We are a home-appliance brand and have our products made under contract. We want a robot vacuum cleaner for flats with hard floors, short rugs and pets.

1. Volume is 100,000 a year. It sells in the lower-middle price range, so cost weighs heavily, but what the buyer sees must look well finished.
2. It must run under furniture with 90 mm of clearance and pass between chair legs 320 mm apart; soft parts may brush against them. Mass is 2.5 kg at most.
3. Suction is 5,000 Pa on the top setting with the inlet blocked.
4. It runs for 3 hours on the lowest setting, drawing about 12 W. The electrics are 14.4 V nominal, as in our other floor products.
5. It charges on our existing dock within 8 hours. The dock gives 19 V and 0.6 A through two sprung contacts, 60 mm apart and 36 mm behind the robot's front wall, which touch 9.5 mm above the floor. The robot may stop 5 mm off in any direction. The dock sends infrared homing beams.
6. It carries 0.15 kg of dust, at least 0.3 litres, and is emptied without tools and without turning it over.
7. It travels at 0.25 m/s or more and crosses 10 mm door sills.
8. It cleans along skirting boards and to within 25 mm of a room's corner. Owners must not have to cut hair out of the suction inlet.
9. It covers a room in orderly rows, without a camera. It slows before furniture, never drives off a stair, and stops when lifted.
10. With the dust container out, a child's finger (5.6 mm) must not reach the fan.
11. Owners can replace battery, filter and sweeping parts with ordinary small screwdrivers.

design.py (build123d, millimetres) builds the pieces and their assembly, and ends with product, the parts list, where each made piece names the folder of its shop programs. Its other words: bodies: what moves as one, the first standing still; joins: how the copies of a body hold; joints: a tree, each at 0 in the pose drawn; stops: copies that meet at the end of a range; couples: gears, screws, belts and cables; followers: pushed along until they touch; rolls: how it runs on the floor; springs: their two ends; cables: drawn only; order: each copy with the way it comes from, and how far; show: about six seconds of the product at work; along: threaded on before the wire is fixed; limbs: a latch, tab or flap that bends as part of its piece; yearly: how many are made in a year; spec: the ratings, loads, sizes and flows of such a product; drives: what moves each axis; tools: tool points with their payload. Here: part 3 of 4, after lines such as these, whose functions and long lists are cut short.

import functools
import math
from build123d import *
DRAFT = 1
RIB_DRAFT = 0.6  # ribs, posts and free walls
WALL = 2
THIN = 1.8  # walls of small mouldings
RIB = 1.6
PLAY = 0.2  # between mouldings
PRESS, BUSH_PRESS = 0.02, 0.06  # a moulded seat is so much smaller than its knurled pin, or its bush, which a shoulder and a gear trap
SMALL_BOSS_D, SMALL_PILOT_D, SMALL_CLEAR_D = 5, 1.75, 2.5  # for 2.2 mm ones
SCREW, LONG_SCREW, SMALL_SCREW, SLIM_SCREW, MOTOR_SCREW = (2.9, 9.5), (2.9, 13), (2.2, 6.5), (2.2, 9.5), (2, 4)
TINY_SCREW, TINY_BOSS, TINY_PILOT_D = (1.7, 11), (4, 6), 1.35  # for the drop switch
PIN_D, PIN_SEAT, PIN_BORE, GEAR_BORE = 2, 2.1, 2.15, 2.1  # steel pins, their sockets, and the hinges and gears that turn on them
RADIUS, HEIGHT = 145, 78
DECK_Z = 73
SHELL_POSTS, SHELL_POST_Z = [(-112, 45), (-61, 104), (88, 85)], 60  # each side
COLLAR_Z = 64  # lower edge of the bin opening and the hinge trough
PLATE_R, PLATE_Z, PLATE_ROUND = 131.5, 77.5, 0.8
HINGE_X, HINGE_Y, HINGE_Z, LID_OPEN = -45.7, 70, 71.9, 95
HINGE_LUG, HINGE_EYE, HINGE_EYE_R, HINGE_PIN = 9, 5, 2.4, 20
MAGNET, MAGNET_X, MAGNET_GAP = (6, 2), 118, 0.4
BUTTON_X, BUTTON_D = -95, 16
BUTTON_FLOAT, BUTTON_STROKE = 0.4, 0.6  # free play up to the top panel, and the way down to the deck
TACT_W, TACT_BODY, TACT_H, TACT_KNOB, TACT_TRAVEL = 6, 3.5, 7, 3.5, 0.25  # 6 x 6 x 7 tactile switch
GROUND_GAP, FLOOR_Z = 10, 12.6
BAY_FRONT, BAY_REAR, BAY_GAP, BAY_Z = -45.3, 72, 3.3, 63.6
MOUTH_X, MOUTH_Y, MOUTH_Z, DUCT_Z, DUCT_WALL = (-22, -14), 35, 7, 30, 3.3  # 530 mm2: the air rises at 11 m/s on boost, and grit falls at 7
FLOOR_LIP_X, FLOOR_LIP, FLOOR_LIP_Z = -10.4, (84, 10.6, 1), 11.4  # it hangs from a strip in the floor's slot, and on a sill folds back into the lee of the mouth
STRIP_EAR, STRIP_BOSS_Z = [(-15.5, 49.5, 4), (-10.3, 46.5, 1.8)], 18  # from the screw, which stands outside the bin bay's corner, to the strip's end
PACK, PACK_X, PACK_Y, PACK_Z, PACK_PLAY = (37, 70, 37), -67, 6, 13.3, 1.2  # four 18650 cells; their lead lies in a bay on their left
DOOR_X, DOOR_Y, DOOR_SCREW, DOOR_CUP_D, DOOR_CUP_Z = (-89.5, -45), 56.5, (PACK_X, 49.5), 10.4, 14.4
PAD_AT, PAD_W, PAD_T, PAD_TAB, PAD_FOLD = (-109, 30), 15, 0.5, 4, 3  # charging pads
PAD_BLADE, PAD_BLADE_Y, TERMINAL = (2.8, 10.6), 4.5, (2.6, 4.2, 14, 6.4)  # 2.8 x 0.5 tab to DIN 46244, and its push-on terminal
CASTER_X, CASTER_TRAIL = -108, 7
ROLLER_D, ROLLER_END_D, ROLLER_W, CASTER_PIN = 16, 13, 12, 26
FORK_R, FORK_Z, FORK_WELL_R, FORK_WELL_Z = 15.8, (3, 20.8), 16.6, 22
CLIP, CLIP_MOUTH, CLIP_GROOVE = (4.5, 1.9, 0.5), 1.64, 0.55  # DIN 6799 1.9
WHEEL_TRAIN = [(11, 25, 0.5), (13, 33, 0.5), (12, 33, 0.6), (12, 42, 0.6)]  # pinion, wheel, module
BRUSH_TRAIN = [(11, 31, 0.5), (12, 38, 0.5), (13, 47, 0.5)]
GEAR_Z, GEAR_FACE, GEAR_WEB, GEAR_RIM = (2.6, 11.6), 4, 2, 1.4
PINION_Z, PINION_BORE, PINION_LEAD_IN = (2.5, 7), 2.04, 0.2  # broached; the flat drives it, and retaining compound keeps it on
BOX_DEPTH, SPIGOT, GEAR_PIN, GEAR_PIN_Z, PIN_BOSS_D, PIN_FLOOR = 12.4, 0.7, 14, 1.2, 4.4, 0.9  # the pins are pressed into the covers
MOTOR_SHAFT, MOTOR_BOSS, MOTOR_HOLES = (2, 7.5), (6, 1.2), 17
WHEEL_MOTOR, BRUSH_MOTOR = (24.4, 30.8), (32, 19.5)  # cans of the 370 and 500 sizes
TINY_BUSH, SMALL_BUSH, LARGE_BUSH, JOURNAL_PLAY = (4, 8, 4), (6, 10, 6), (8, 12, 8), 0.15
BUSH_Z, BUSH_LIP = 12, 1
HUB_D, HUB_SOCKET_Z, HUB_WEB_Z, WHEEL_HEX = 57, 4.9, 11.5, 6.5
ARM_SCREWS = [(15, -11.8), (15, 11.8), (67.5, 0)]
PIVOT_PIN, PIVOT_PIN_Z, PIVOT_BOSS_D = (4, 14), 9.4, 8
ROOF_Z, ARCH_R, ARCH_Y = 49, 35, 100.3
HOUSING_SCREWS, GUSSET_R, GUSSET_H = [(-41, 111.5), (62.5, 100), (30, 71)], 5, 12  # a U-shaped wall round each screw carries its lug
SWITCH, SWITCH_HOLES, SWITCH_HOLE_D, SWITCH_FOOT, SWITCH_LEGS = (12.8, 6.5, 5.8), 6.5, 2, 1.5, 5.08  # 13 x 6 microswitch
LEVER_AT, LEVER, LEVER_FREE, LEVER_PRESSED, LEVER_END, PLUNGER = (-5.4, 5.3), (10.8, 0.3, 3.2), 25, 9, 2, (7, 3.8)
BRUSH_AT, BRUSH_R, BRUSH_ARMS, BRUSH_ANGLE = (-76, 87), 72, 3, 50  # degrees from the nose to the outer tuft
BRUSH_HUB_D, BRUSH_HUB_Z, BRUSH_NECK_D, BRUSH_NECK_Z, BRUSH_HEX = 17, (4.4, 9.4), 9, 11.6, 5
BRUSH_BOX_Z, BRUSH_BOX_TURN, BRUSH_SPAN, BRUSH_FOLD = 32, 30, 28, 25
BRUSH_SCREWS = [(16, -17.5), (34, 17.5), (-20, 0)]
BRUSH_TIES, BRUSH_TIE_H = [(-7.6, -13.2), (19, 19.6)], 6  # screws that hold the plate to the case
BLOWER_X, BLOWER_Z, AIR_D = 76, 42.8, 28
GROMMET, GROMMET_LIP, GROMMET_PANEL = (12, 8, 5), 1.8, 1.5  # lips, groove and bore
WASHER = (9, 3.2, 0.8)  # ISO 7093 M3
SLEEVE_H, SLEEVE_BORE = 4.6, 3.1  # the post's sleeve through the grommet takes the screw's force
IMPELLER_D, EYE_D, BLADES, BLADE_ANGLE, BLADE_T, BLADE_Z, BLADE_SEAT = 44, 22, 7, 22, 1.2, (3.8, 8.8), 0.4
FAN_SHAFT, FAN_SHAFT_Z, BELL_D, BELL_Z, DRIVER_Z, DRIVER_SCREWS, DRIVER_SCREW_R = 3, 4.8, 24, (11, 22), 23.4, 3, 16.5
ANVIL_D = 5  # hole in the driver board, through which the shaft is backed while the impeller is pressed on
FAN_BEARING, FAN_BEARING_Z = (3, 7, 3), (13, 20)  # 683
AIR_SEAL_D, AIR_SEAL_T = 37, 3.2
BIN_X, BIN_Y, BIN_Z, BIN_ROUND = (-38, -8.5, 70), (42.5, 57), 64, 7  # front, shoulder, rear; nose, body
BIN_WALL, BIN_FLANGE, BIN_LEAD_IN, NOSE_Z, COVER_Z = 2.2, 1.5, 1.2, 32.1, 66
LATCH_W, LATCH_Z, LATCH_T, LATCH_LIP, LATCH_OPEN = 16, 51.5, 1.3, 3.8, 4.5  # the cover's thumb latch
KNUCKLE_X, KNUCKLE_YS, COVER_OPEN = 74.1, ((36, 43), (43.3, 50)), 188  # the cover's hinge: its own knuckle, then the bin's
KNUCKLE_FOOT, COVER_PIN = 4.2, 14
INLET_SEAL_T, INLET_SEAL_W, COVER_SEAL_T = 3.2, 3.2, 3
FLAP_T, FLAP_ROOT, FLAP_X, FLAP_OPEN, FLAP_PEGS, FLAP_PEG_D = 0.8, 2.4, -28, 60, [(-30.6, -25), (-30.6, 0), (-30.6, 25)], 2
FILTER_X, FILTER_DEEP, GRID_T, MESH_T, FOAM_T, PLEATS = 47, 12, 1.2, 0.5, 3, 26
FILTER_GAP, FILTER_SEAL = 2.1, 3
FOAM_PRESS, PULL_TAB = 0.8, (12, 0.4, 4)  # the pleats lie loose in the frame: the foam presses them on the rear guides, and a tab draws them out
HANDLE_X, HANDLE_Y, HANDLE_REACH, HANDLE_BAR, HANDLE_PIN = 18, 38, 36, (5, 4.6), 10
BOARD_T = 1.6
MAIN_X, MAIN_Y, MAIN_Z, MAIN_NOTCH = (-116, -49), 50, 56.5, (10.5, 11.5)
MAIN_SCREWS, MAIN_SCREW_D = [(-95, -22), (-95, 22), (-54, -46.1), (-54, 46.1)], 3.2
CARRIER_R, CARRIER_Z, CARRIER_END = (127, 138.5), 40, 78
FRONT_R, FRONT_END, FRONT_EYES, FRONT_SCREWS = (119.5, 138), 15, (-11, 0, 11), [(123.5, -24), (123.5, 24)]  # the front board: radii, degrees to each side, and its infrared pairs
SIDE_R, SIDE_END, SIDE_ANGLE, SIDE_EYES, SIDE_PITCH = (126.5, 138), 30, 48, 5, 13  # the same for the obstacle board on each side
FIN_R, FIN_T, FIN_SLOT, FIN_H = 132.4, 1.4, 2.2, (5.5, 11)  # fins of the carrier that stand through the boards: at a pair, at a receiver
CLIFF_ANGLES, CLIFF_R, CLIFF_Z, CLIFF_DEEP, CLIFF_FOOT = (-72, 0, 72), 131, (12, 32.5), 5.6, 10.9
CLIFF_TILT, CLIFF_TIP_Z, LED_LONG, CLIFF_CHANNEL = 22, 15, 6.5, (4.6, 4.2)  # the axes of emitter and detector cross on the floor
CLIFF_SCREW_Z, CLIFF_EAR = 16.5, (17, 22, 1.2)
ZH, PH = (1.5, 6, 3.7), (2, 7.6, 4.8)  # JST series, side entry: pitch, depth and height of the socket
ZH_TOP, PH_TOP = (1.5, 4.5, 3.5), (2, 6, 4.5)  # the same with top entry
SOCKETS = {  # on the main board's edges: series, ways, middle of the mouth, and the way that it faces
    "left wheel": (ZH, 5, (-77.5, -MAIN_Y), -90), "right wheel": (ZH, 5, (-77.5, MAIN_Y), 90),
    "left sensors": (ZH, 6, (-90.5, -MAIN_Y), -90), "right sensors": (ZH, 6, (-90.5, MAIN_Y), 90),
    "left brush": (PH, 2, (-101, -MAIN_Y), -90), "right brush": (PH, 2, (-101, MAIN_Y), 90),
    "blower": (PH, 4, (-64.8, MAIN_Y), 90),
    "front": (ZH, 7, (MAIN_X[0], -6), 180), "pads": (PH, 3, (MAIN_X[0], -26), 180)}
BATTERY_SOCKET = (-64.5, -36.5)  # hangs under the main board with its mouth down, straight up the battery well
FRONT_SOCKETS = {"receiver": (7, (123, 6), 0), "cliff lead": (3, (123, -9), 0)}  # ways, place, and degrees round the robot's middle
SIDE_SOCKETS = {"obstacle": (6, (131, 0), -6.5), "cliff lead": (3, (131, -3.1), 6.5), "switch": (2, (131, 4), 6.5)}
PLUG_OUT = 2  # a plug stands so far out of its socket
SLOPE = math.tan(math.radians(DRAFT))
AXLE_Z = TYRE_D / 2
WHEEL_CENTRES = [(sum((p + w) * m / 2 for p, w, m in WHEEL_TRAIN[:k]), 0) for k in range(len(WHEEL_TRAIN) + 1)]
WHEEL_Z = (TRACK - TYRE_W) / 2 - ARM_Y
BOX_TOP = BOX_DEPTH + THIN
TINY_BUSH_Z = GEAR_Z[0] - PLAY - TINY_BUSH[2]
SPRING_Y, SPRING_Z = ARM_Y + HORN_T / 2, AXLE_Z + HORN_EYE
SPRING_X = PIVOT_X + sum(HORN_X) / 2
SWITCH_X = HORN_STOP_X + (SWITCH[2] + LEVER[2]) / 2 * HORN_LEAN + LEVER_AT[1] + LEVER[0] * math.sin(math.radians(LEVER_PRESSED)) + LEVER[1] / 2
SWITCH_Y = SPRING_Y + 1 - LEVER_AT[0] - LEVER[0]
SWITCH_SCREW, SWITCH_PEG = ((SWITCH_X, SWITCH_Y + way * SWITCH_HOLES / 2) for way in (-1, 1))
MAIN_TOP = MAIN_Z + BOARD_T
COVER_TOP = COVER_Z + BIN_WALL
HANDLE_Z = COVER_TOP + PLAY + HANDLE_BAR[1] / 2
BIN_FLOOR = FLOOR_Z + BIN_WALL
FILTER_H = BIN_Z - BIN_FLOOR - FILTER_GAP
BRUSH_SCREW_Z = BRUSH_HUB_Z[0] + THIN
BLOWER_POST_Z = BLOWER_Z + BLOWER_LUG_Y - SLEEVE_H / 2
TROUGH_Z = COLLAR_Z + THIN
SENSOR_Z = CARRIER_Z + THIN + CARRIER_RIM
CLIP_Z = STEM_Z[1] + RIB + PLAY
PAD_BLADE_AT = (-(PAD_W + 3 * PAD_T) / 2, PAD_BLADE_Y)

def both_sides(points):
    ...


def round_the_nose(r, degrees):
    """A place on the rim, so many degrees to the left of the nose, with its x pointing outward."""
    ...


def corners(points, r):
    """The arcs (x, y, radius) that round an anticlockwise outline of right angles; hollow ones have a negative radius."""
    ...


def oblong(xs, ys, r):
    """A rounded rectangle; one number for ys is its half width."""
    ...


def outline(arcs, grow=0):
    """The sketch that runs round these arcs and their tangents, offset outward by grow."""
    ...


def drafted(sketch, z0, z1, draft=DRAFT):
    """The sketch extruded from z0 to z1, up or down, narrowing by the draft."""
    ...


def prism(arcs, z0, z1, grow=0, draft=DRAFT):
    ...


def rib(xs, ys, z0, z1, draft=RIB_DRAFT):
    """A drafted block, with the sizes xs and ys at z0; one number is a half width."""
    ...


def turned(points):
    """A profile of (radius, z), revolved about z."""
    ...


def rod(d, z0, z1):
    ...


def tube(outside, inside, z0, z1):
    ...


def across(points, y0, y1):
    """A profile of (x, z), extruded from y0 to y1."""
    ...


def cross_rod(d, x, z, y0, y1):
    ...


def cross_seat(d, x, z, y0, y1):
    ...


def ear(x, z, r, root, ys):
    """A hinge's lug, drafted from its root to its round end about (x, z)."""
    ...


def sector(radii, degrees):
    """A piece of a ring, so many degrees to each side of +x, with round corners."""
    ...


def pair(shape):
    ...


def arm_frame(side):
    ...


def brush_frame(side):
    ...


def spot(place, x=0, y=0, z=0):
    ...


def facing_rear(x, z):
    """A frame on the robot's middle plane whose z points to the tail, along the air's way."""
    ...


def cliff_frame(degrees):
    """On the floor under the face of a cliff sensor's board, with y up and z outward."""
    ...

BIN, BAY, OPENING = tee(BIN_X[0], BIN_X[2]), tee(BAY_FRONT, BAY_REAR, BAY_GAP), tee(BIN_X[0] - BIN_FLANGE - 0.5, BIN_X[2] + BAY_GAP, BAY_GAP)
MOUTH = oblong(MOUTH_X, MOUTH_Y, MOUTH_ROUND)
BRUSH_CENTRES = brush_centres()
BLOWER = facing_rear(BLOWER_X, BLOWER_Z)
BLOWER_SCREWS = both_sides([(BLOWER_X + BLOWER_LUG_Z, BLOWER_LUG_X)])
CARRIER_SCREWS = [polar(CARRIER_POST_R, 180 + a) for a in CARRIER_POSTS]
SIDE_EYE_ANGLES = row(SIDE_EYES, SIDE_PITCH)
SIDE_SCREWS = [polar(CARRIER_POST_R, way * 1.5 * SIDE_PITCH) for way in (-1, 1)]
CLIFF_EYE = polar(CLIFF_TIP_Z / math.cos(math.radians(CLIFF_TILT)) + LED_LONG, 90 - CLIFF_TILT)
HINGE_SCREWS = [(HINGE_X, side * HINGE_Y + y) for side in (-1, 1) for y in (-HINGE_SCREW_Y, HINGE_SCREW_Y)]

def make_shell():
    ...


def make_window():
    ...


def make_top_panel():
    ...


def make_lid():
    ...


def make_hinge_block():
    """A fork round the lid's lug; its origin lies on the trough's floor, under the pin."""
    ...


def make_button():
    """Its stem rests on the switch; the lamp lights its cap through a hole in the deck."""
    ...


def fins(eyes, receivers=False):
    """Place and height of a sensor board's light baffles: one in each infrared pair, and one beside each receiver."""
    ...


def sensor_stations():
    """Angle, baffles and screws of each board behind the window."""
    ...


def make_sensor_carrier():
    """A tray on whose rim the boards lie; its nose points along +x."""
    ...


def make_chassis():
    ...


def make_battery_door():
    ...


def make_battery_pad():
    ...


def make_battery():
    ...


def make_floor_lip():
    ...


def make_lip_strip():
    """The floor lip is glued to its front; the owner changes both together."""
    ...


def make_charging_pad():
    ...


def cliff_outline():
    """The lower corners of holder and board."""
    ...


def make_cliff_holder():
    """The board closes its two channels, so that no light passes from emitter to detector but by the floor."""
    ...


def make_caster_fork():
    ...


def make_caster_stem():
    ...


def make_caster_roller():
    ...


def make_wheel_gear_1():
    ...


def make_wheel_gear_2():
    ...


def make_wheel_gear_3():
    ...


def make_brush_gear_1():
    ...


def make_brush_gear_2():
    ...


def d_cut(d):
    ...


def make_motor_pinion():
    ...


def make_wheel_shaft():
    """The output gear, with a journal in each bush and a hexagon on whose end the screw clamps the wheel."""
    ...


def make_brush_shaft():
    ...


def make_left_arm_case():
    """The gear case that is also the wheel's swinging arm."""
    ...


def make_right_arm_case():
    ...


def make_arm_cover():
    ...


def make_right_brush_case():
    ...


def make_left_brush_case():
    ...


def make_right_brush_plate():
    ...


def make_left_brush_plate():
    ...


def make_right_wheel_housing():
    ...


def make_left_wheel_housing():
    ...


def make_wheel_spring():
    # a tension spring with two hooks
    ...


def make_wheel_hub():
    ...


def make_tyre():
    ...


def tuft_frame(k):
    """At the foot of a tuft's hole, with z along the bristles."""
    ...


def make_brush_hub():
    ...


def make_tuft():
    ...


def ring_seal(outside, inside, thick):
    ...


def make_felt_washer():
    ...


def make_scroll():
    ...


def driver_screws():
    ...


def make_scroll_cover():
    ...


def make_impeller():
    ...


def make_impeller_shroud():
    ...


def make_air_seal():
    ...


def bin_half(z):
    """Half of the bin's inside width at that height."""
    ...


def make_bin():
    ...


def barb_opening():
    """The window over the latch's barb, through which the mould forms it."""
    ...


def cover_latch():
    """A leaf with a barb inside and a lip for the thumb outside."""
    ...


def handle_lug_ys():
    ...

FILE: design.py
def make_bin_cover():
    x, r = KNUCKLE_X, BIN_WALL
    knuckle = [(BIN_X[2], COVER_Z), (x - r, COVER_Z), (x, COVER_Z - r, -r), (x + r, COVER_Z, -r), (x, COVER_TOP, -r), (BIN_X[2], COVER_TOP)]
    with BuildPart() as cover:
        add([prism(BIN, COVER_Z, COVER_TOP, BIN_FLANGE), cover_latch(), *pair(across(knuckle, *KNUCKLE_YS[0]))])
        add([barb_opening(), *pair(cross_seat(PIN_BORE, x, COVER_Z, *KNUCKLE_YS[0][::-1]))], mode=Mode.SUBTRACT)
        inside = BIN_WALL + 0.4
        for xs, ys in (((BIN_X[0] + inside, BIN_X[0] + inside + 1.4), 30), ((BIN_X[2] - inside - 1.4, BIN_X[2] - inside), 45)):  # lips that locate it
            add(rib(xs, ys, COVER_Z + 1, BIN_Z - 3))
        add(pair(rib((BIN_X[1] + 10, FILTER_X - 10), (BIN_Y[1] - inside - 1.4, BIN_Y[1] - inside), COVER_Z + 1, BIN_Z - 3)))
        ys = handle_lug_ys()
        add(pair(ear(HANDLE_X, HANDLE_Z, HANDLE_BAR[1] / 2, COVER_Z + 1, ys)))
        add(pair(cross_rod(PIN_BORE, HANDLE_X, HANDLE_Z, ys[0] - 1, ys[1] + 1)), mode=Mode.SUBTRACT)
    return cover.part


def make_bin_handle():
    wide, r = HANDLE_BAR[0], HANDLE_BAR[1] / 2
    bow = oblong((-2 * HANDLE_REACH, HANDLE_REACH), HANDLE_Y, 12)
    with BuildPart() as handle:
        add(prism(bow, 0, r))
        add(prism(bow, 0, r, -wide, -DRAFT), mode=Mode.SUBTRACT)
        mirror(about=Plane.XY)
        add(across([(0, r + 1), (0, r), (-r, 0, -r), (0, -r, -r), (0, -r - 1), (-RADIUS, -r - 1), (-RADIUS, r + 1)], -RADIUS, RADIUS), mode=Mode.SUBTRACT)
        add(cross_rod(PIN_D - PRESS, 0, 0, -RADIUS, RADIUS), mode=Mode.SUBTRACT)
    return handle.part


def make_cover_seal():
    with BuildPart() as seal:
        add(prism(BIN, 0, COVER_SEAL_T, BIN_FLANGE - 0.2, 0))
        add(prism(BIN, 0, COVER_SEAL_T, -BIN_WALL, 0), mode=Mode.SUBTRACT)
        add(rib((FILTER_X + 2, FILTER_X + FILTER_DEEP - 2), BIN_Y[1], 0, COVER_SEAL_T, 0))  # this bar seals the filter's top
    return seal.part


def make_inlet_seal():
    with BuildPart() as seal:
        add(prism(MOUTH, 0, INLET_SEAL_T, INLET_SEAL_W, 0))
        add(prism(MOUTH, 0, INLET_SEAL_T, 0, 0), mode=Mode.SUBTRACT)
    return seal.part


def make_inlet_flap():
    with BuildPart() as flap:
        add(prism(oblong((FLAP_PEGS[0][0] - 2.8, MOUTH_X[1] + 2.5), MOUTH_Y + 2.5, 4), 0, FLAP_T, 0, 0))
        add(prism(oblong((FLAP_PEGS[0][0] - 2.8, FLAP_X - 0.4), MOUTH_Y - 2, 2), 0, FLAP_ROOT))
        with Locations(*FLAP_PEGS):
            add(rod(FLAP_PEG_D + 0.1, 0, FLAP_ROOT), mode=Mode.SUBTRACT)
    return flap.part


def filter_plan():
    """With its seal the filter fills the bin's section; its origin lies on its lower edge."""
    low, high = (bin_half(z) - FILTER_GAP - 2 for z in (BIN_FLOOR + FILTER_GAP + 2, BIN_Z - 2))
    return [(-low, 2, 2), (low, 2, 2), (high, FILTER_H - 2, 2), (-high, FILTER_H - 2, 2)]


def make_filter_seal():
    """A U of foam round the frame's sides and foot."""
    low, high = (arc[0] for arc in filter_plan()[1:3])
    tall = [(-low, 2, 2), (low, 2, 2), (high + 10 * SLOPE, FILTER_H + 8, 2), (-high - 10 * SLOPE, FILTER_H + 8, 2)]
    with BuildPart() as seal:
        add(prism(tall, 0, FILTER_SEAL, FILTER_SEAL, 0))
        add(prism(tall, 0, FILTER_SEAL, -0.05, 0), mode=Mode.SUBTRACT)
        split(bisect_by=Plane.XZ.offset(-FILTER_H), keep=Keep.TOP)
    return seal.part


def make_filter_frame():
    high, pane = FILTER_H, (bin_half(BIN_FLOOR) - FILTER_GAP - 3) / 2
    with BuildPart() as frame:
        add(prism(filter_plan(), FILTER_DEEP, 0, 0, RIB_DRAFT))
        add(prism(filter_plan(), FILTER_DEEP, GRID_T, -1.4, RIB_DRAFT), mode=Mode.SUBTRACT)
        with Locations((0, high / 2)):
            with GridLocations(pane, 0, 4, 1):
                add(prism(oblong((1 - pane / 2, pane / 2 - 1), high / 2 - 3.5, 2), -1, GRID_T + 1, 0, 0), mode=Mode.SUBTRACT)
    return frame.part


def filter_sheet(thick):
    with BuildPart() as sheet:
        add(prism([(x, y, 2.6) for x, y, _ in filter_plan()], 0, thick, -2.15, 0))
    return sheet.part


def make_filter_mesh():
    return filter_sheet(MESH_T)


def make_filter_foam():
    return filter_sheet(FOAM_T)


def make_filter_pleats():
    deep = FILTER_DEEP - GRID_T - MESH_T - FOAM_T + FOAM_PRESS
    half = bin_half(BIN_FLOOR) - FILTER_GAP - 1.75
    folds = [(half * (k / PLEATS - 1), (deep - 1.2) * (k % 2)) for k in range(2 * PLEATS + 1)]
    with BuildPart() as pleats:
        add(prism(filter_plan(), deep, 0, -1.45, RIB_DRAFT))  # card edge
        add(prism([(x, y, 3) for x, y, _ in filter_plan()], 0, deep, -2.9, 0) & prism(filter_plan(), 0, deep, -1.9, 0), mode=Mode.SUBTRACT)
        add(across(folds + [(x, z + 1.2) for x, z in folds[::-1]], 1.7, FILTER_H - 1.7))
        add(rib(PULL_TAB[0] / 2, (FILTER_H - 1.5 - PULL_TAB[1], FILTER_H - 1.5), deep - 1, deep + PULL_TAB[2], 0))
    return pleats.part


# ---------------------------------------------------------------- boards


def main_board_outline():
    (front, rear), (cut_x, cut_y) = MAIN_X, MAIN_NOTCH
    half = [(front, MAIN_Y - cut_y), (front + cut_x, MAIN_Y - cut_y), (front + cut_x, MAIN_Y), (rear, MAIN_Y)]
    return outline(corners([(x, -y) for x, y in half] + half[::-1], 1.5))


def sensor_board_outline(radii, degrees, baffles):
    """Its origin lies on the robot's axis; the carrier's baffles stand in slots in its outer edge."""
    with BuildSketch() as plan:
        add(sector(radii, degrees))
        with Locations(*[place * Pos(radii[1], 0) for place, _ in baffles]):
            SlotCenterToCenter(2 * (radii[1] - FIN_R - 0.2), FIN_SLOT, mode=Mode.SUBTRACT)
    return plan.sketch


def front_board_outline():
    return sensor_board_outline(FRONT_R, FRONT_END, fins(FRONT_EYES, True))


def obstacle_board_outline():
    return sensor_board_outline(SIDE_R, SIDE_END, fins(SIDE_EYE_ANGLES))


def cliff_board_outline():
    half = CLIFF_EYE[0] + CLIFF_CHANNEL[0] / 2 + 0.4
    return outline([*cliff_outline(), (half, CLIFF_EYE[1], 1), (half - 2, CLIFF_Z[1] - 1, 1), (2 - half, CLIFF_Z[1] - 1, 1), (-half, CLIFF_EYE[1], 1)])


def bare_board(plan, holes, d):
    with BuildPart() as board:
        extrude(plan, BOARD_T, dir=(0, 0, 1))
        with Locations(*holes):
            Cylinder(d / 2, 3 * BOARD_T, mode=Mode.SUBTRACT)
    return board.part


def make_main_board():
    return bare_board(main_board_outline(), MAIN_SCREWS, MAIN_SCREW_D)


def make_front_board():
    return bare_board(front_board_outline(), FRONT_SCREWS, SMALL_CLEAR_D)


def make_obstacle_board():
    return bare_board(obstacle_board_outline(), SIDE_SCREWS, SMALL_CLEAR_D)


def make_cliff_board():
    return bare_board(cliff_board_outline(), [(0, CLIFF_SCREW_Z)], SMALL_CLEAR_D)


# ---------------------------------------------------------------- bought parts


def make_screw(d, long, pointed=True):
    """Pan head with a cross recess."""
    head, high = (1.9 * d, 0.83 * d) if pointed else (2 * d, 0.8 * d)
    tip, cone = (0.1 * d, 0.8 * d) if pointed else (0.38 * d, 0.12 * d)
    with BuildPart() as screw:
        add(turned([(0, -long), (tip, -long), (d / 2, cone - long), (d / 2, 0), (head / 2, 0), (head / 2, 0.55 * high), (0.32 * head, high), (0, high)]))
        with PolarLocations(0, 2, angular_range=180):
            add(rib(0.27 * head, 0.06 * head, high, 0.45 * high, 0), mode=Mode.SUBTRACT)
    return screw.part


def make_pin(d, long, edge=None):
    edge = edge or d / 10
    with BuildPart() as pin:
        add(rod(d, 0, long))
        chamfer(pin.edges().filter_by(GeomType.CIRCLE), edge)
    return pin.part


def make_bush(bore, outside, long):
    with BuildPart() as bush:
        add(tube(outside, bore, 0, long))
        chamfer(bush.edges().filter_by(GeomType.CIRCLE), 0.3)
    return bush.part


def make_clip():
    outside, groove, thick = CLIP
    with BuildPart() as clip:
        add(tube(outside, groove, 0, thick))
        add(rib((0, outside), CLIP_MOUTH / 2, 0, thick, 0), mode=Mode.SUBTRACT)
    return clip.part


def make_terminal():
    """Its origin lies on the tip of the blade that it grips."""
    thick, wide, long, grip = TERMINAL
    with BuildPart() as terminal:
        add(rib(thick / 2, wide / 2, -grip, long - grip, 0))
        add(rib((PAD_T - 2 * PRESS) / 2, PAD_BLADE[0] / 2 + 0.1, -grip, 0, 0), mode=Mode.SUBTRACT)
    return terminal.part


def make_grommet():
    lips, groove, bore = (d / 2 for d in GROMMET)
    with BuildPart() as grommet:
        with Locations((0, 0, GROMMET_LIP / 2), (0, 0, -GROMMET_PANEL - GROMMET_LIP / 2)):
            Cylinder(lips, GROMMET_LIP)
        fillet(grommet.edges().filter_by(GeomType.CIRCLE), 0.4 * GROMMET_LIP)
        add(rod(2 * groove, -GROMMET_PANEL, 0))
        add(rod(2 * bore, -GROMMET_PANEL - GROMMET_LIP, GROMMET_LIP), mode=Mode.SUBTRACT)
        fillet(grommet.edges().filter_by(GeomType.CIRCLE).filter_by(lambda edge: abs(edge.radius - bore) < 0.01), 0.2 * GROMMET_LIP)
    return grommet.part


def make_motor(d, long):
    """A brushed motor in a drawn can, its seat on z = 0."""
    with BuildPart() as motor:
        add(turned([(0, -long - 1), (3, -long - 1), (3, -long), (d / 2 - 0.5, -long), (d / 2 - 0.5, 2 - long), (d / 2, 2 - long), (d / 2, -0.9), (d / 2 - 0.9, 0, -0.9),
                    (MOTOR_BOSS[0] / 2, 0), (MOTOR_BOSS[0] / 2, MOTOR_BOSS[1]), (0, MOTOR_BOSS[1])]))
        add(rod(MOTOR_SHAFT[0] + 0.04, -long - 1, MOTOR_BOSS[1]), mode=Mode.SUBTRACT)
        with PolarLocations(MOTOR_HOLES / 2, 2):
            add(rod(MOTOR_SCREW[0], 0, -3), mode=Mode.SUBTRACT)
            add(rib(0.2, 1.2, -long, -long - 2, 0))  # terminals
    return motor.part


def motor_shaft(tail):
    """The end of its flat is the pinion's shoulder."""
    shoulder = PINION_Z[0] + PINION_LEAD_IN
    with BuildPart() as shaft:
        add([rod(MOTOR_SHAFT[0], tail, shoulder), drafted(d_cut(MOTOR_SHAFT[0]), shoulder, MOTOR_SHAFT[1], 0)])
    return shaft.part


def make_brush_motor_shaft():
    return motor_shaft(-BRUSH_MOTOR[1] - 1)


def make_wheel_motor_shaft():
    tail = -WHEEL_MOTOR[1]
    with BuildPart() as shaft:
        add([motor_shaft(tail - 5.5), rod(12, tail - 5.5, tail - 3.6)])  # with the encoder's magnet disc
    return shaft.part


def make_encoder_board():
    tail = -WHEEL_MOTOR[1] - 2
    with BuildPart() as board:
        add([tube(WHEEL_MOTOR[0] - 1, 4, tail - 1, tail), rib((6.8, 8.4), 2, tail - 1, tail - 3.4, 0), rib((-10.5, -7), 4.5, tail - 1, tail - 3.6, 0)])  # Hall sensor and socket
    return board.part


def make_blower_driver():
    """The driver board, with the tube that carries bearings and stator."""
    top = DRIVER_Z + BOARD_T
    with BuildPart() as driver:
        add([tube(2 * DRIVER_SCREW_R + 6, ANVIL_D, DRIVER_Z, top), tube(FAN_BEARING[1] + 2, FAN_BEARING[1], FAN_BEARING_Z[0], DRIVER_Z)])
        add([rib(3, (-10, -4), top, top + 1.2, 0), rib((9, 16), (-2, 8), top, top + 4.8, 0)])  # driver chip and socket
        with Locations(*driver_screws()):
            add(rod(SMALL_CLEAR_D, DRIVER_Z, top), mode=Mode.SUBTRACT)
    return driver.part


def make_blower_stator():
    low, high = BELL_Z[0] + 3.5, BELL_Z[1] - 1.5
    with BuildPart() as stator:
        add(tube(FAN_BEARING[1] + 4, FAN_BEARING[1] + 2, low, high))
        with PolarLocations(0, 6):  # wound poles
            add([rib((5, 8.4), 2, low - 1, high + 1, 0), rib((8.4, 9.1), 3.2, low, high, 0)])
    return stator.part


def make_blower_rotor():
    (low, high), r = BELL_Z, BELL_D / 2
    with BuildPart() as rotor:
        add(turned([(0, FAN_SHAFT_Z), (FAN_SHAFT / 2, FAN_SHAFT_Z), (FAN_SHAFT / 2, BLADE_Z[1] + 1.4), (3, BLADE_Z[1] + 1.4), (3, low), (r - 1, low), (r, low + 1), (r, high), (r - 2, high), (r - 2, low + 1),
                    (2.1, low + 1), (2.1, FAN_BEARING_Z[0]), (FAN_SHAFT / 2, FAN_BEARING_Z[0]), (FAN_SHAFT / 2, DRIVER_Z - 0.4), (0, DRIVER_Z - 0.4)]))
    return rotor.part


def make_tact_switch():
    with BuildPart() as body:
        add(rib(TACT_W / 2, TACT_W / 2, 0, TACT_BODY, 0))
        add(pair(rib(4.5, (1.9, 2.6), 0, 0.3, 0)))  # terminals
        add(rod(TACT_KNOB + 0.2, TACT_BODY - 0.8 - TACT_TRAVEL, TACT_BODY), mode=Mode.SUBTRACT)
    return body.part


def make_tact_plunger():
    with BuildPart() as plunger:
        add(rod(TACT_KNOB, TACT_BODY - 0.8, TACT_H))
    return plunger.part


def make_drop_switch():
    long, high, thick = SWITCH
    top = high - SWITCH_FOOT
    with BuildPart() as case:
        add(rib(long / 2, (-SWITCH_FOOT, top), -thick / 2, thick / 2, 0))
        with GridLocations(SWITCH_HOLES, 0, 2, 1):
            Cylinder(SWITCH_HOLE_D / 2, thick, mode=Mode.SUBTRACT)
        with GridLocations(SWITCH_LEGS, 0, 3, 1):
            add(rib(0.25, (-SWITCH_FOOT - 3.5, -SWITCH_FOOT), -0.6, 0.6, 0))  # terminals
        plunger = LEVER_AT[0] + PLUNGER[0]
        add([rib((plunger - 1, plunger + 2), (top - 3.6, top), -0.85, 0.85, 0), Pos(*LEVER_AT) * rod(1.3, -1.7, 1.7)], mode=Mode.SUBTRACT)
    return case.part


def make_drop_switch_lever():
    with BuildPart() as lever:
        add([rod(1.2, -1.6, 1.6), rib((0, LEVER[0]), LEVER[1] / 2, -LEVER[2] / 2, LEVER[2] / 2, 0), cross_rod(1.6, PLUNGER[0], 0, -PLUNGER[1], 0)])
    return lever.part


def socket_half(series, ways):
    return (ways - 1) * series[0] / 2 + 1.95


def make_socket(series, ways):
    """A socket with its mouth at x = 0 and a slot for the plug's key."""
    _, deep, high = series
    half = socket_half(series, ways)
    with BuildPart() as socket:
        add(rib((-deep, 0), half, 0, high, 0))
        add([rib((1.5 - deep, 0), half - 0.7, 0.6, high - 0.6, 0), rib((-3, 0), 0.8, 1, high, 0)], mode=Mode.SUBTRACT)
    return socket.part


def make_plug(series, ways):
    _, deep, high = series
    half = socket_half(series, ways)
    with BuildPart() as plug:
        add([rib((1.5 - deep, 0), half - 0.7, 0.6, high - 0.6, 0), rib((0, PLUG_OUT), half - 0.2, 0.4, high - 0.2, 0), rib((-3, 0), 0.7, 1, high - 0.2, 0)])
    return plug.part


# ---------------------------------------------------------------- places

SIDES = (-1, 1)  # left, right
FLIP = Rot(180, 0, 0)


def mesh_angles(train, centres, output):
    """The turn of each member of a gear train at which its teeth lie in the gaps of the next."""
    angles = [output]
    for (pinion, wheel, _), a, b in list(zip(train, centres, centres[1:]))[::-1]:
        line = math.degrees(math.atan2(b[1] - a[1], b[0] - a[0]))
        angles.insert(0, line - (180 - wheel * (line + 180 - angles[0])) / pinion % (360 / pinion))
    return angles


def wheel_axes(side):
    return [arm_frame(side) * Location(c, a) for c, a in zip(WHEEL_CENTRES, mesh_angles(WHEEL_TRAIN, WHEEL_CENTRES, 0))]


def brush_turn(side):
    return 180 - side * BRUSH_ANGLE


def brush_axes(side):
    centres = [(x, side * y) for x, y in BRUSH_CENTRES]
    angles = mesh_angles(BRUSH_TRAIN, centres, side * (90 - BRUSH_BOX_TURN) - brush_turn(side))
    return [brush_frame(side) * Location(c, a) for c, a in zip(centres, angles)]


def brush_place(side):
    return Location((BRUSH_AT[0], side * BRUSH_AT[1]), brush_turn(side))


def switch_frame(side):
    return Plane((SWITCH_X, side * SWITCH_Y, ROOF_Z + WALL + SWITCH[2] / 2), x_dir=(0, side, 0), z_dir=(0, 0, side)).location


def sensor_frame(degrees):
    return round_the_nose(0, degrees) * up(SENSOR_Z)


def upright(series, place):
    """The mouth of a top-entry socket that stands at place."""
    return place * Location((series[2] / 2, 0, series[1]), (0, -90, 0))


def sensor_sockets(table, degrees, where):
    return {f"{where} {name}": (ZH_TOP, ways, upright(ZH_TOP, sensor_frame(degrees) * Rot(0, 0, turn) * Pos(*at, BOARD_T))) for name, (ways, at, turn) in table.items()}


def along_y(x, y, z, way=1):
    return Location((x, y, z), (-90 * way, 0, 0))


def up(z):
    return Pos(0, 0, z)


ARMS, BOXES = [arm_frame(s) for s in SIDES], [brush_frame(s) for s in SIDES]
WHEEL_AXES, BRUSH_AXES = [wheel_axes(s) for s in SIDES], [brush_axes(s) for s in SIDES]
MOTOR_SEATS = [arm * Rot(0, 0, 90) for arm in ARMS] + BOXES
CLIFFS = [cliff_frame(a) for a in CLIFF_ANGLES]
SENSORS = [sensor_frame(angle) for angle, _, _ in sensor_stations()]
TERMINALS = [Pos(x + PAD_BLADE_AT[0], y + PAD_BLADE_AT[1], GROUND_GAP + PAD_BLADE[1]) for x, y in both_sides([PAD_AT])]
MOUTHS = {  # series, ways and mouth of every socket
    **{name: (series, ways, Location((*mouth, MAIN_TOP), facing)) for name, (series, ways, mouth, facing) in SOCKETS.items()},
    "battery": (PH_TOP, 5, upright(PH_TOP, Location((*BATTERY_SOCKET, MAIN_Z), 90) * FLIP)),
    **sensor_sockets(FRONT_SOCKETS, 0, "nose"), **sensor_sockets(SIDE_SOCKETS, SIDE_ANGLE, "left"), **sensor_sockets(SIDE_SOCKETS, -SIDE_ANGLE, "right"),
    **{f"{where} cliff": (ZH, 3, cliff * Location((0, CLIFF_Z[1]), 90)) for where, cliff in zip(("right", "nose", "left"), CLIFFS)}}
CONNECTORS = {"Wheel": ("left wheel", "right wheel"), "Sensor": ("left sensors", "right sensors"), "Brush": ("left brush", "right brush"),
              "Battery": ("battery",), "Blower": ("blower",), "Front": ("front",), "Charging": ("pads",),
              "Receiver": ("nose receiver",), "Obstacle": ("left obstacle", "right obstacle"), "Switch": ("left switch", "right switch"),
              "Cliff lead": ("nose cliff lead", "left cliff lead", "right cliff lead"), "Cliff": ("right cliff", "nose cliff", "left cliff")}
BLOWER_FEET = [Pos(x, y, BLOWER_POST_Z) for x, y in BLOWER_SCREWS]
FILTER = facing_rear(FILTER_X, BIN_FLOOR + FILTER_GAP)
CASTER, ROLLER_AT = Pos(CASTER_X, 0), (CASTER_X + CASTER_TRAIL, 0, ROLLER_D / 2)

if __name__ == "__main__":
    screw, long_screw, small_screw = make_screw(*SCREW), make_screw(*LONG_SCREW), make_screw(*SMALL_SCREW)
    motor_screw, gear_pin, washer = make_screw(*MOTOR_SCREW, pointed=False), make_pin(PIN_D, GEAR_PIN), ring_seal(*WASHER)
    magnet, small_bush = make_pin(*MAGNET, edge=0.15), make_bush(*SMALL_BUSH)

    def copies(piece, places):
        return [place * piece for place in places]

    def connectors(make, use):
        return copies(make(*MOUTHS[CONNECTORS[use][0]][:2]), [MOUTHS[name][2] for name in CONNECTORS[use]])

    assembly = Compound(children=[
        Location() * make_chassis(),  # Chassis-1
        Location() * make_shell(),  # Shell-1
        Location() * make_window(),  # Window-1
        Location() * make_top_panel(),  # Top panel-1
        Location() * make_lid(),  # Lid-1
        Pos(BUTTON_X, 0) * make_button(),  # Button-1
        *copies(make_pin(PIN_D, HINGE_PIN), [along_y(HINGE_X, s * (HINGE_Y - HINGE_PIN / 2), HINGE_Z, s) for s in SIDES]),  # Hinge pin
        *copies(make_hinge_block(), [Pos(HINGE_X, s * HINGE_Y, TROUGH_Z) for s in SIDES]),  # Hinge block

        *copies(small_screw, [Pos(x, y, COLLAR_Z) * FLIP for x, y in HINGE_SCREWS]),  # Hinge screw
        *copies(magnet, [Pos(MAGNET_X, 0, z) for z in (DECK_Z - MAGNET[1], DECK_Z + MAGNET_GAP)]),  # Magnet
        *copies(screw, [Pos(x, y, SHELL_POST_Z - WALL) * FLIP for x, y in both_sides(SHELL_POSTS)]),  # Shell screw
        round_the_nose(0, 0) * make_sensor_carrier(),  # Sensor carrier-1
        *copies(screw, [Pos(x, y, CARRIER_Z + THIN) for x, y in CARRIER_SCREWS]),  # Carrier screw
        SENSORS[0] * make_front_board(),  # Front sensor board-1
        *copies(make_obstacle_board(), SENSORS[1:]),  # Obstacle sensor board
        *copies(small_screw, [sensor_frame(a) * Pos(*at, BOARD_T) for a, _, screws in sensor_stations() for at in screws]),  # Sensor board screw
        *copies(make_cliff_holder(), CLIFFS),  # Cliff sensor holder
        *copies(make_cliff_board(), [c * up(-BOARD_T) for c in CLIFFS]),  # Cliff sensor board
        *copies(small_screw, [c * Pos(0, CLIFF_SCREW_Z, -BOARD_T) * FLIP for c in CLIFFS]),  # Cliff board screw
        *copies(screw, [Pos(spot(c, *CLIFF_EAR)) * up(WALL) for c in CLIFFS]),  # Cliff holder screw
        up(MAIN_Z) * make_main_board(),  # Main board-1
        *copies(screw, [Pos(x, y, MAIN_TOP) for x, y in MAIN_SCREWS]),  # Board screw
        Pos(BUTTON_X, 0, MAIN_TOP) * make_tact_switch(),  # Start switch-1
        Pos(BUTTON_X, 0, MAIN_TOP) * make_tact_plunger(),  # Start switch plunger-1
        *connectors(make_socket, "Wheel"),  # Wheel socket
        *connectors(make_plug, "Wheel"),  # Wheel plug
        *connectors(make_socket, "Sensor"),  # Sensor socket
        *connectors(make_plug, "Sensor"),  # Sensor plug
        *connectors(make_socket, "Brush"),  # Brush socket
        *connectors(make_plug, "Brush"),  # Brush plug
        *connectors(make_socket, "Battery"),  # Battery socket
        *connectors(make_plug, "Battery"),  # Battery plug
        *connectors(make_socket, "Blower"),  # Blower socket
        *connectors(make_plug, "Blower"),  # Blower plug
        *connectors(make_socket, "Front"),  # Front socket
        *connectors(make_plug, "Front"),  # Front plug
        *connectors(make_socket, "Charging"),  # Charging socket
        *connectors(make_plug, "Charging"),  # Charging plug
        *connectors(make_socket, "Receiver"),  # Receiver socket
        *connectors(make_plug, "Receiver"),  # Receiver plug
        *connectors(make_socket, "Obstacle"),  # Obstacle socket
        *connectors(make_plug, "Obstacle"),  # Obstacle plug
        *connectors(make_socket, "Switch"),  # Switch socket
        *connectors(make_plug, "Switch"),  # Switch plug
        *connectors(make_socket, "Cliff lead"),  # Cliff lead socket
        *connectors(make_plug, "Cliff lead"),  # Cliff lead plug
        *connectors(make_socket, "Cliff"),  # Cliff socket
        *connectors(make_plug, "Cliff"),  # Cliff plug
        Pos(PACK_X, PACK_Y, PACK_Z) * make_battery(),  # Battery-1
        Pos(PACK_X, PACK_Y, GROUND_GAP + THIN) * make_battery_pad(),  # Battery pad-1
        Location() * make_battery_door(),  # Battery door-1
        *copies(screw, [Pos(x, y, DOOR_CUP_Z - THIN) * FLIP for x, y in both_sides([DOOR_SCREW])]),  # Door screw
        *copies(make_charging_pad(), [Pos(x, y, GROUND_GAP) for x, y in both_sides([PAD_AT])]),  # Charging pad
        *copies(make_terminal(), TERMINALS),  # Pad terminal
        facing_rear(FLOOR_LIP_X - FLOOR_LIP[2] / 2, FLOOR_LIP_Z - FLOOR_LIP[1] / 2) * make_floor_lip(),  # Floor lip-1
        Location() * make_lip_strip(),  # Lip strip-1
        *copies(small_screw, [Pos(x, y, FLOOR_LIP_Z - RIB) * FLIP for x, y in both_sides([STRIP_EAR[0][:2]])]),  # Lip screw
        CASTER * make_caster_fork(),  # Caster fork-1
        along_y(*ROLLER_AT) * make_caster_roller(),  # Caster roller-1
        along_y(*ROLLER_AT) * up(-CASTER_PIN / 2) * make_pin(PIN_D, CASTER_PIN),  # Caster pin-1
        CASTER * make_caster_stem(),  # Caster stem-1
        CASTER * up(CLIP_Z) * make_clip(),  # Caster clip-1
        Location() * make_left_wheel_housing(),  # Left wheel housing-1
        Location() * make_right_wheel_housing(),  # Right wheel housing-1
        *copies(screw, [Pos(x, s * y, AXLE_Z + WALL) for s in SIDES for x, y in HOUSING_SCREWS]),  # Housing screw
        ARMS[0] * make_left_arm_case(),  # Left arm case-1
        ARMS[1] * make_right_arm_case(),  # Right arm case-1
        *copies(make_arm_cover(), ARMS),  # Arm cover
        *copies(small_screw, [arm * Pos(x, y, BOX_TOP) for arm in ARMS for x, y in ARM_SCREWS]),  # Arm screw
        *copies(make_pin(*PIVOT_PIN), [arm * up(PIVOT_PIN_Z) for arm in ARMS]),  # Pivot pin
        *copies(make_motor(*WHEEL_MOTOR), MOTOR_SEATS[:2]),  # Wheel motor
        *copies(make_encoder_board(), ARMS),  # Wheel encoder
        *copies(make_wheel_motor_shaft(), [axes[0] for axes in WHEEL_AXES]),  # Wheel motor shaft
        *copies(motor_screw, [place * Pos(way * MOTOR_HOLES / 2, 0, THIN) for place in MOTOR_SEATS for way in (-1, 1)]),  # Motor screw
        *copies(make_motor_pinion(), [axes[0] * up(PINION_Z[0]) for axes in WHEEL_AXES + BRUSH_AXES]),  # Motor pinion
        *copies(gear_pin, [axis * up(GEAR_PIN_Z) for axes in WHEEL_AXES + BRUSH_AXES for axis in axes[1:-1]]),  # Gear pin
        *copies(make_wheel_gear_1(), [axes[1] * up(GEAR_Z[0]) for axes in WHEEL_AXES]),  # First wheel gear
        *copies(make_wheel_gear_2(), [axes[2] * up(GEAR_Z[1]) * FLIP for axes in WHEEL_AXES]),  # Second wheel gear
        *copies(make_wheel_gear_3(), [axes[3] * up(GEAR_Z[0]) for axes in WHEEL_AXES]),  # Third wheel gear
        *copies(make_wheel_shaft(), [axes[4] for axes in WHEEL_AXES]),  # Wheel output gear
        *copies(small_bush, [axes[4] * up(WALL - SMALL_BUSH[2]) for axes in WHEEL_AXES]),  # Inner wheel bush
        *copies(make_bush(*LARGE_BUSH), [axes[4] * up(BUSH_Z) for axes in WHEEL_AXES]),  # Outer wheel bush
        *copies(make_wheel_hub(), [axes[4] * up(WHEEL_Z) for axes in WHEEL_AXES]),  # Wheel hub
        *copies(make_tyre(), [axes[4] * up(WHEEL_Z) for axes in WHEEL_AXES]),  # Tyre
        *copies(screw, [axes[4] * up(WHEEL_Z + HUB_WEB_Z + WALL) for axes in WHEEL_AXES]),  # Wheel screw
        *copies(make_wheel_spring(), [Location((SPRING_X, s * SPRING_Y, SPRING_Z), (0, 90, 0)) for s in SIDES]),  # Wheel spring
        *copies(make_drop_switch(), [switch_frame(s) for s in SIDES]),  # Drop switch
        *copies(make_drop_switch_lever(), [switch_frame(s) * Location(LEVER_AT, LEVER_FREE) for s in SIDES]),  # Drop switch lever
        *copies(make_screw(*TINY_SCREW), [Pos(x, y, ROOF_Z + WALL + SWITCH[2]) for x, y in both_sides([SWITCH_SCREW])]),  # Switch screw
        BOXES[0] * make_left_brush_case(),  # Left brush case-1
        BOXES[1] * make_right_brush_case(),  # Right brush case-1
        BOXES[0] * make_left_brush_plate(),  # Left brush plate-1
        BOXES[1] * make_right_brush_plate(),  # Right brush plate-1
        *copies(make_screw(*SLIM_SCREW), [box * Pos(x, s * y, BOX_DEPTH - WALL) * FLIP for s, box in zip(SIDES, BOXES) for x, y in BRUSH_SCREWS]),  # Gearbox screw
        *copies(small_screw, [box * Pos(x, s * y, BOX_TOP) for s, box in zip(SIDES, BOXES) for x, y in BRUSH_TIES]),  # Plate screw
        *copies(make_motor(*BRUSH_MOTOR), BOXES),  # Brush motor
        *copies(make_brush_motor_shaft(), [axes[0] for axes in BRUSH_AXES]),  # Brush motor shaft
        *copies(make_brush_gear_1(), [axes[1] * up(GEAR_Z[0]) for axes in BRUSH_AXES]),  # First brush gear
        *copies(make_brush_gear_2(), [axes[2] * up(GEAR_Z[1]) * FLIP for axes in BRUSH_AXES]),  # Second brush gear
        *copies(make_brush_shaft(), [axes[3] for axes in BRUSH_AXES]),  # Brush output gear
        *copies(small_bush, [axes[3] * up(BUSH_Z) for axes in BRUSH_AXES]),  # Lower brush bush
        *copies(make_bush(*TINY_BUSH), [axes[3] * up(TINY_BUSH_Z) for axes in BRUSH_AXES]),  # Upper brush bush
        *copies(make_felt_washer(), [brush_place(s) * up(BRUSH_NECK_Z) for s in SIDES]),  # Felt washer
        *copies(make_brush_hub(), [brush_place(s) for s in SIDES]),  # Brush hub
        *copies(make_tuft(), [brush_place(s) * tuft_frame(k) for s in SIDES for k in range(BRUSH_ARMS)]),  # Bristle tuft
        *copies(small_screw, [brush_place(s) * up(BRUSH_SCREW_Z) * FLIP for s in SIDES]),  # Brush screw
        BLOWER * make_scroll(),  # Blower scroll-1
        BLOWER * make_scroll_cover(),  # Scroll cover-1
        BLOWER * make_impeller(),  # Impeller-1
        BLOWER * make_impeller_shroud(),  # Impeller shroud-1
        BLOWER * make_blower_driver(),  # Blower motor driver-1
        BLOWER * make_blower_stator(),  # Blower motor stator-1
        BLOWER * make_blower_rotor(),  # Blower motor rotor-1
        *copies(ring_seal(FAN_BEARING[1], FAN_BEARING[0] + 1.5, FAN_BEARING[2]), [BLOWER * up(z) for z in FAN_BEARING_Z]),  # Blower bearing outer ring
        *copies(ring_seal(FAN_BEARING[0] + 1.3, FAN_BEARING[0], FAN_BEARING[2]), [BLOWER * up(z) for z in FAN_BEARING_Z]),  # Blower bearing inner ring
        *copies(small_screw, [BLOWER * Pos(x, y, DRIVER_Z + BOARD_T) for x, y in driver_screws()]),  # Driver screw
        *copies(make_grommet(), [foot * up((SLEEVE_H + GROMMET_PANEL) / 2) for foot in BLOWER_FEET]),  # Blower grommet
        *copies(washer, [foot * up(SLEEVE_H) for foot in BLOWER_FEET]),  # Blower washer
        *copies(long_screw, [foot * up(SLEEVE_H + WASHER[2]) for foot in BLOWER_FEET]),  # Blower screw
        *copies(make_air_seal(), [facing_rear(BAY_REAR - PLAY - AIR_SEAL_T, BLOWER_Z) * Rot(RIB_DRAFT, 0, 0), BLOWER * up(-AIR_SEAL_T)]),  # Air seal
        up(DUCT_Z) * make_inlet_seal(),  # Inlet seal-1
        Location() * make_bin(),  # Dust bin-1
        up(NOSE_Z + BIN_WALL) * make_inlet_flap(),  # Inlet flap-1
        FILTER * make_filter_frame(),  # Filter frame-1
        FILTER * up((FILTER_DEEP - FILTER_SEAL) / 2) * make_filter_seal(),  # Filter seal-1
        FILTER * up(GRID_T) * make_filter_mesh(),  # Filter mesh-1
        FILTER * up(GRID_T + MESH_T) * make_filter_foam(),  # Filter foam-1
        FILTER * up(GRID_T + MESH_T + FOAM_T - FOAM_PRESS) * make_filter_pleats(),  # Pleated filter-1
        Location() * make_bin_cover(),  # Bin cover-1
        up(COVER_Z - COVER_SEAL_T) * make_cover_seal(),  # Cover seal-1
        *copies(make_pin(PIN_D, COVER_PIN), [along_y(KNUCKLE_X, s * (KNUCKLE_YS[1][1] - COVER_PIN), COVER_Z, s) for s in SIDES]),  # Cover pin
        Pos(HANDLE_X, 0, HANDLE_Z) * make_bin_handle(),  # Bin handle-1
        *copies(make_pin(PIN_D, HANDLE_PIN), [along_y(HANDLE_X, s * (HANDLE_Y - HANDLE_PIN), HANDLE_Z, s) for s in SIDES]),  # Handle pin
    ])


# ---------------------------------------------------------------- the product

X, Y, Z, NX, NY, NZ = [1, 0, 0], [0, 1, 0], [0, 0, 1], [-1, 0, 0], [0, -1, 0], [0, 0, -1]
HANDS = [("left", -1, 1), ("right", 1, 2)]  # name, side and copy number
LILAC, BLACK, GREY, WHITE = "#c9c3df plastic", "black plastic", "grey plastic", "white plastic"
WHEEL_GEARS = ["Motor pinion", "First wheel gear", "Second wheel gear", "Third wheel gear", "Wheel output gear"]
BRUSH_GEARS = ["Motor pinion", "First brush gear", "Second brush gear", "Brush output gear"]
WHEEL_MOTOR_NAME = "brushed DC motor 370, 12 V, 6000 rpm, 0.018 N m stall, with D-cut shaft, Hall encoder and suppression capacitors"
BRUSH_MOTOR_NAME = "brushed DC motor 500, 12 V, 5600 rpm, 0.012 N m stall, with D-cut shaft and suppression capacitors"
BLOWER_MOTOR_NAME = "brushless outrunner blower motor 14.4 V 28 W, 38000 rpm, with driver board, tachometer, knurled shaft and 683 ball bearings"
DROP_SWITCH_NAME = "long-stroke subminiature microswitch with lever and leads, 13 x 6, 2 A, 2.5 mm overtravel"
START_SWITCH_NAME = "tactile switch 6 x 6 x 7, surface mount, 1.6 N"


def named(piece, count, block=1):
    """The names of count copies: the first so many, or the second block of them."""
    return [f"{piece}-{(block - 1) * count + k + 1}" for k in range(count)]


def made(material, finish, *names, **more):
    return {name: {"folder": name.lower().replace(" ", "_"), "material": material, "finish": finish, **more} for name in names}


def bought(what, *names, **more):
    return {name: {"bought": what, **more} for name in names}


def knurled(name, d, long):
    return bought(f"part-knurled steel pin {d} x {long}", name, material="steel", finish="steel", grams=round(0.006 * d * d * long, 2))


def put(names, way=None, travel=30, **more):
    return {"put": names if isinstance(names, list) else [names], **({"from": way, "travel": travel} if way else {}), **more}


def hinge(name, on, at, axis, **more):
    return {"name": name, "type": "hinge", "on": on, "moves": name, "at": list(at), "axis": axis, **more}


def members(hand, drive, count):
    """The bodies of a gear train, from the motor to the output."""
    return [f"{hand} {drive} rotor", *[f"{hand} {drive} gear {k}" for k in range(1, count)], f"{hand} {drive}"]


def gear_copies(gears, n, pinion):
    return [f"{gears[0]}-{pinion}", *[f"{name}-{n}" for name in gears[1:]]]


def gear_pins(n, brush=False):
    return [f"Gear pin-{k}" for k in (range(5 + 2 * n, 7 + 2 * n) if brush else range(3 * n - 2, 3 * n + 1))]


motor_threads = [{"male": False, "d": 2, "pitch": 0.4, "from": [way * MOTOR_HOLES / 2, 0, 0], "to": [way * MOTOR_HOLES / 2, 0, -3]} for way in (-1, 1)]
pieces = {
    **made("PC-ABS", LILAC, "Shell", "Top panel", "Lid", "Hinge block"),
    **made("PC", BLACK, "Window"),  # dyed to pass infrared
    **made("PC", "#cfe0ea plastic", "Button"),
    **made("PC", "clear", "Dust bin", set=True),
    **made("PC", "clear", "Bin cover"),
    **made("ABS", BLACK, "Chassis", "Battery door", "Sensor carrier", "Cliff sensor holder", "Left wheel housing", "Right wheel housing",
           "Wheel hub", "Left brush case", "Right brush case", "Brush hub"),
    **made("PA6-GF30", BLACK, "Lip strip", "Left arm case", "Right arm case", "Arm cover", "Left brush plate", "Right brush plate", "Impeller", "Impeller shroud"),
    **made("PBT-GF30", GREY, "Blower scroll", "Scroll cover"),
    **made("PC", GREY, "Bin handle"),
    **made("ABS", GREY, "Filter frame"),
    **made("acetal (POM)", WHITE, *WHEEL_GEARS[1:], *BRUSH_GEARS[1:]),
    **made("acetal (POM)", BLACK, "Caster fork"),
    **made("PA6", GREY, "Caster roller"),
    **made("TPE", "black rubber", "Tyre"),
    **made("silicone", "grey rubber", "Inlet flap"),
    **made("rubber", "black rubber", "Floor lip"),
    **made("foam", "black foam", "Air seal", "Inlet seal", "Cover seal", "Battery pad", "Filter seal", "Filter foam"),  # soft polyurethane, open-celled in the filter
    **made("felt", "grey felt", "Felt washer"),
    **made("fabric", "white fabric", "Filter mesh"),
    **made("brass C360", "brass", "Motor pinion"),
    **made("cold-heading steel C10C", "zinc steel", "Caster stem"),
    **made("brass C260", "nickel", "Charging pad", set=True),
    **made("spring steel", "steel", "Wheel spring"),
    **made("FR4", BLACK, "Main board"),
    **made("FR4", "green plastic", "Front sensor board", "Obstacle sensor board", "Cliff sensor board"),
    **bought("TAPPING 2.9x9.5", "Shell screw", "Carrier screw", "Cliff holder screw", "Board screw", "Door screw", "Housing screw", "Wheel screw"),
    **bought("TAPPING 2.9x13", "Blower screw"),
    **bought("TAPPING 2.2x6.5", "Hinge screw", "Sensor board screw", "Cliff board screw", "Arm screw", "Plate screw", "Brush screw", "Driver screw", "Lip screw"),
    **bought("TAPPING 2.2x9.5", "Gearbox screw"),
    **bought("TAPPING 1.7x11", "Switch screw"),
    **bought("ISO7045 M2x4", "Motor screw"),  # with a nylon locking patch
    **bought("DIN6799 1.9", "Caster clip"),
    **knurled("Hinge pin", PIN_D, HINGE_PIN), **knurled("Gear pin", PIN_D, GEAR_PIN), **knurled("Caster pin", PIN_D, CASTER_PIN), **knurled("Pivot pin", *PIVOT_PIN),
    **knurled("Handle pin", PIN_D, HANDLE_PIN), **knurled("Cover pin", PIN_D, COVER_PIN),
    **bought("insulated push-on terminal, a spring clip for a 2.8 x 0.5 tab", "Pad terminal", material="tinned brass", finish="clear", grams=0.35),
    **bought("MAGNET 6x2", "Magnet"),
    **bought("large or penny washer ISO7093 M3, 9 x 0.8, zinc steel", "Blower washer", material="steel", finish="zinc steel", grams=0.35),
    **bought("sintered bronze bush 6 x 10 x 6", "Inner wheel bush", "Lower brush bush", material="sintered bronze", finish="bronze", grams=2),
    **bought("sintered bronze bush 4 x 8 x 4", "Upper brush bush", material="sintered bronze", finish="bronze", grams=1),
    **bought("sintered bronze bush 8 x 12 x 8", "Outer wheel bush", material="sintered bronze", finish="bronze", grams=3.3),
    **bought("rubber grommet for an 8 mm hole, 8 x 5, 1.5 mm panel", "Blower grommet", material="rubber", finish="black rubber", grams=0.45),
    **bought("nylon bristle tuft 2.4 x 62", "Bristle tuft", material="PA6", finish=BLACK, grams=0.25, flexible=True),
    **bought("pleated high-efficiency filter 102 x 44 x 8, with pull tab", "Pleated filter", material="paper", finish="white paper", grams=5),
    **bought("lithium-ion battery pack 4 x 18650, 14.4 V 2.6 Ah, with protection board and thermistor", "Battery", material="lithium-ion cells", finish="blue plastic", grams=195),
    **bought(WHEEL_MOTOR_NAME, "Wheel motor", material="steel", finish="zinc steel", grams=50, threads=motor_threads),
    **bought(WHEEL_MOTOR_NAME, "Wheel motor shaft", material="steel", finish="steel", grams=3),
    **bought(WHEEL_MOTOR_NAME, "Wheel encoder", material="FR4", finish="green plastic", grams=2),
    **bought(BRUSH_MOTOR_NAME, "Brush motor", material="steel", finish="zinc steel", grams=44, threads=motor_threads),
    **bought(BRUSH_MOTOR_NAME, "Brush motor shaft", material="steel", finish="steel", grams=0.66),
    **bought(BLOWER_MOTOR_NAME, "Blower motor driver", material="FR4", finish="green plastic", grams=9),
    **bought(BLOWER_MOTOR_NAME, "Blower motor stator", material="copper on silicon steel", finish="copper", grams=8),
    **bought(BLOWER_MOTOR_NAME, "Blower motor rotor", material="steel", finish="zinc steel", grams=15),
    **bought(BLOWER_MOTOR_NAME, "Blower bearing outer ring", "Blower bearing inner ring", material="steel", finish="steel", grams=0.25),
    **bought(DROP_SWITCH_NAME, "Drop switch", material="pbt", finish=BLACK, grams=0.5),
    **bought(DROP_SWITCH_NAME, "Drop switch lever", material="stainless steel 301", finish="stainless steel", grams=0.1),
    **bought(START_SWITCH_NAME, "Start switch", material="pa6", finish=BLACK, grams=0.25),
    **bought(START_SWITCH_NAME, "Start switch plunger", material="pom", finish=GREY, grams=0.06),
}
bodies = {
    "frame": ["Chassis-1"],
    "lid": ["Lid-1", "Magnet-2", *named("Hinge pin", 2)],
    "button": ["Button-1"],
    "switch plunger": ["Start switch plunger-1"],
    "caster": ["Caster fork-1", "Caster pin-1", "Caster stem-1", "Caster clip-1"],
    "caster roller": ["Caster roller-1"],
    "impeller": ["Impeller-1", "Impeller shroud-1", "Blower motor rotor-1", *named("Blower bearing inner ring", 2)],
    "bin": ["Dust bin-1", "Inlet flap-1", "Filter frame-1", "Filter seal-1", "Filter mesh-1", "Filter foam-1", "Pleated filter-1", *named("Cover pin", 2)],
    "bin cover": ["Bin cover-1", "Cover seal-1"],
    "bin handle": ["Bin handle-1", *named("Handle pin", 2)],
}
joints = [
    hinge("lid", "frame", (HINGE_X, 0, HINGE_Z), NY, range=[0, LID_OPEN], holds_by="hand"),  # two magnets keep it shut, its weight keeps it open
    {"name": "button", "type": "slide", "on": "frame", "moves": "button", "at": [BUTTON_X, 0, PLATE_Z], "axis": NZ, "range": [-BUTTON_FLOAT, TACT_TRAVEL], "holds_by": "hand"},  # the switch's dome returns it
    {"name": "switch plunger", "type": "slide", "on": "frame", "moves": "switch plunger", "at": [BUTTON_X, 0, MAIN_TOP + TACT_H], "axis": NZ, "range": [0, TACT_TRAVEL]},
    hinge("caster", "frame", (CASTER_X, 0, FORK_WELL_Z + 5), Z),
    hinge("caster roller", "caster", ROLLER_AT, Y),
    hinge("impeller", "frame", spot(BLOWER, z=BELL_Z[1] - 4), X),
    {"name": "bin", "type": "slide", "on": "frame", "moves": "bin", "at": [HANDLE_X, 0, BIN_Z], "axis": Z, "range": [0, 70], "comes_out": True, "after": {"lid": LID_OPEN}, "holds_by": "hand"},
    hinge("bin cover", "bin", (KNUCKLE_X, 0, COVER_Z), Y, range=[0, COVER_OPEN], after={"lid": LID_OPEN, "bin": 70, "bin latch": LATCH_OPEN}, holds_by=["Bin cover-1", "Dust bin-1"]),
    hinge("bin handle", "bin cover", (HANDLE_X, 0, HANDLE_Z), NY, range=[0, 180], after={"lid": LID_OPEN}, holds_by="hand"),
]
joins = [
    ["Window-1", "Shell-1", "glue"], ["Top panel-1", "Shell-1", "glue"], ["Magnet-1", "Shell-1", "glue"], ["Magnet-2", "Lid-1", "glue"],
    ["Start switch-1", "Main board-1", "solder"], ["Battery pad-1", "Battery door-1", "glue"], ["Floor lip-1", "Lip strip-1", "glue"],
    ["Caster pin-1", "Caster fork-1", "press"], ["Caster stem-1", "Caster fork-1", "press"], ["Caster clip-1", "Caster stem-1", "snap"],
    ["Scroll cover-1", "Blower scroll-1", "weld"], ["Impeller shroud-1", "Impeller-1", "weld"],
    ["Blower motor stator-1", "Blower motor driver-1", "press"],
    *[[ring, "Blower motor driver-1", "press"] for ring in named("Blower bearing outer ring", 2)],
    *[[ring, "Blower motor rotor-1", "press"] for ring in named("Blower bearing inner ring", 2)],
    ["Impeller-1", "Blower motor rotor-1", "press"], ["Air seal-1", "Chassis-1", "glue"], ["Air seal-2", "Blower scroll-1", "glue"], ["Inlet seal-1", "Chassis-1", "glue"],
    ["Dust bin-1", "Inlet flap-1", "stake"], ["Filter seal-1", "Filter frame-1", "glue"], ["Cover seal-1", "Bin cover-1", "glue"],
]
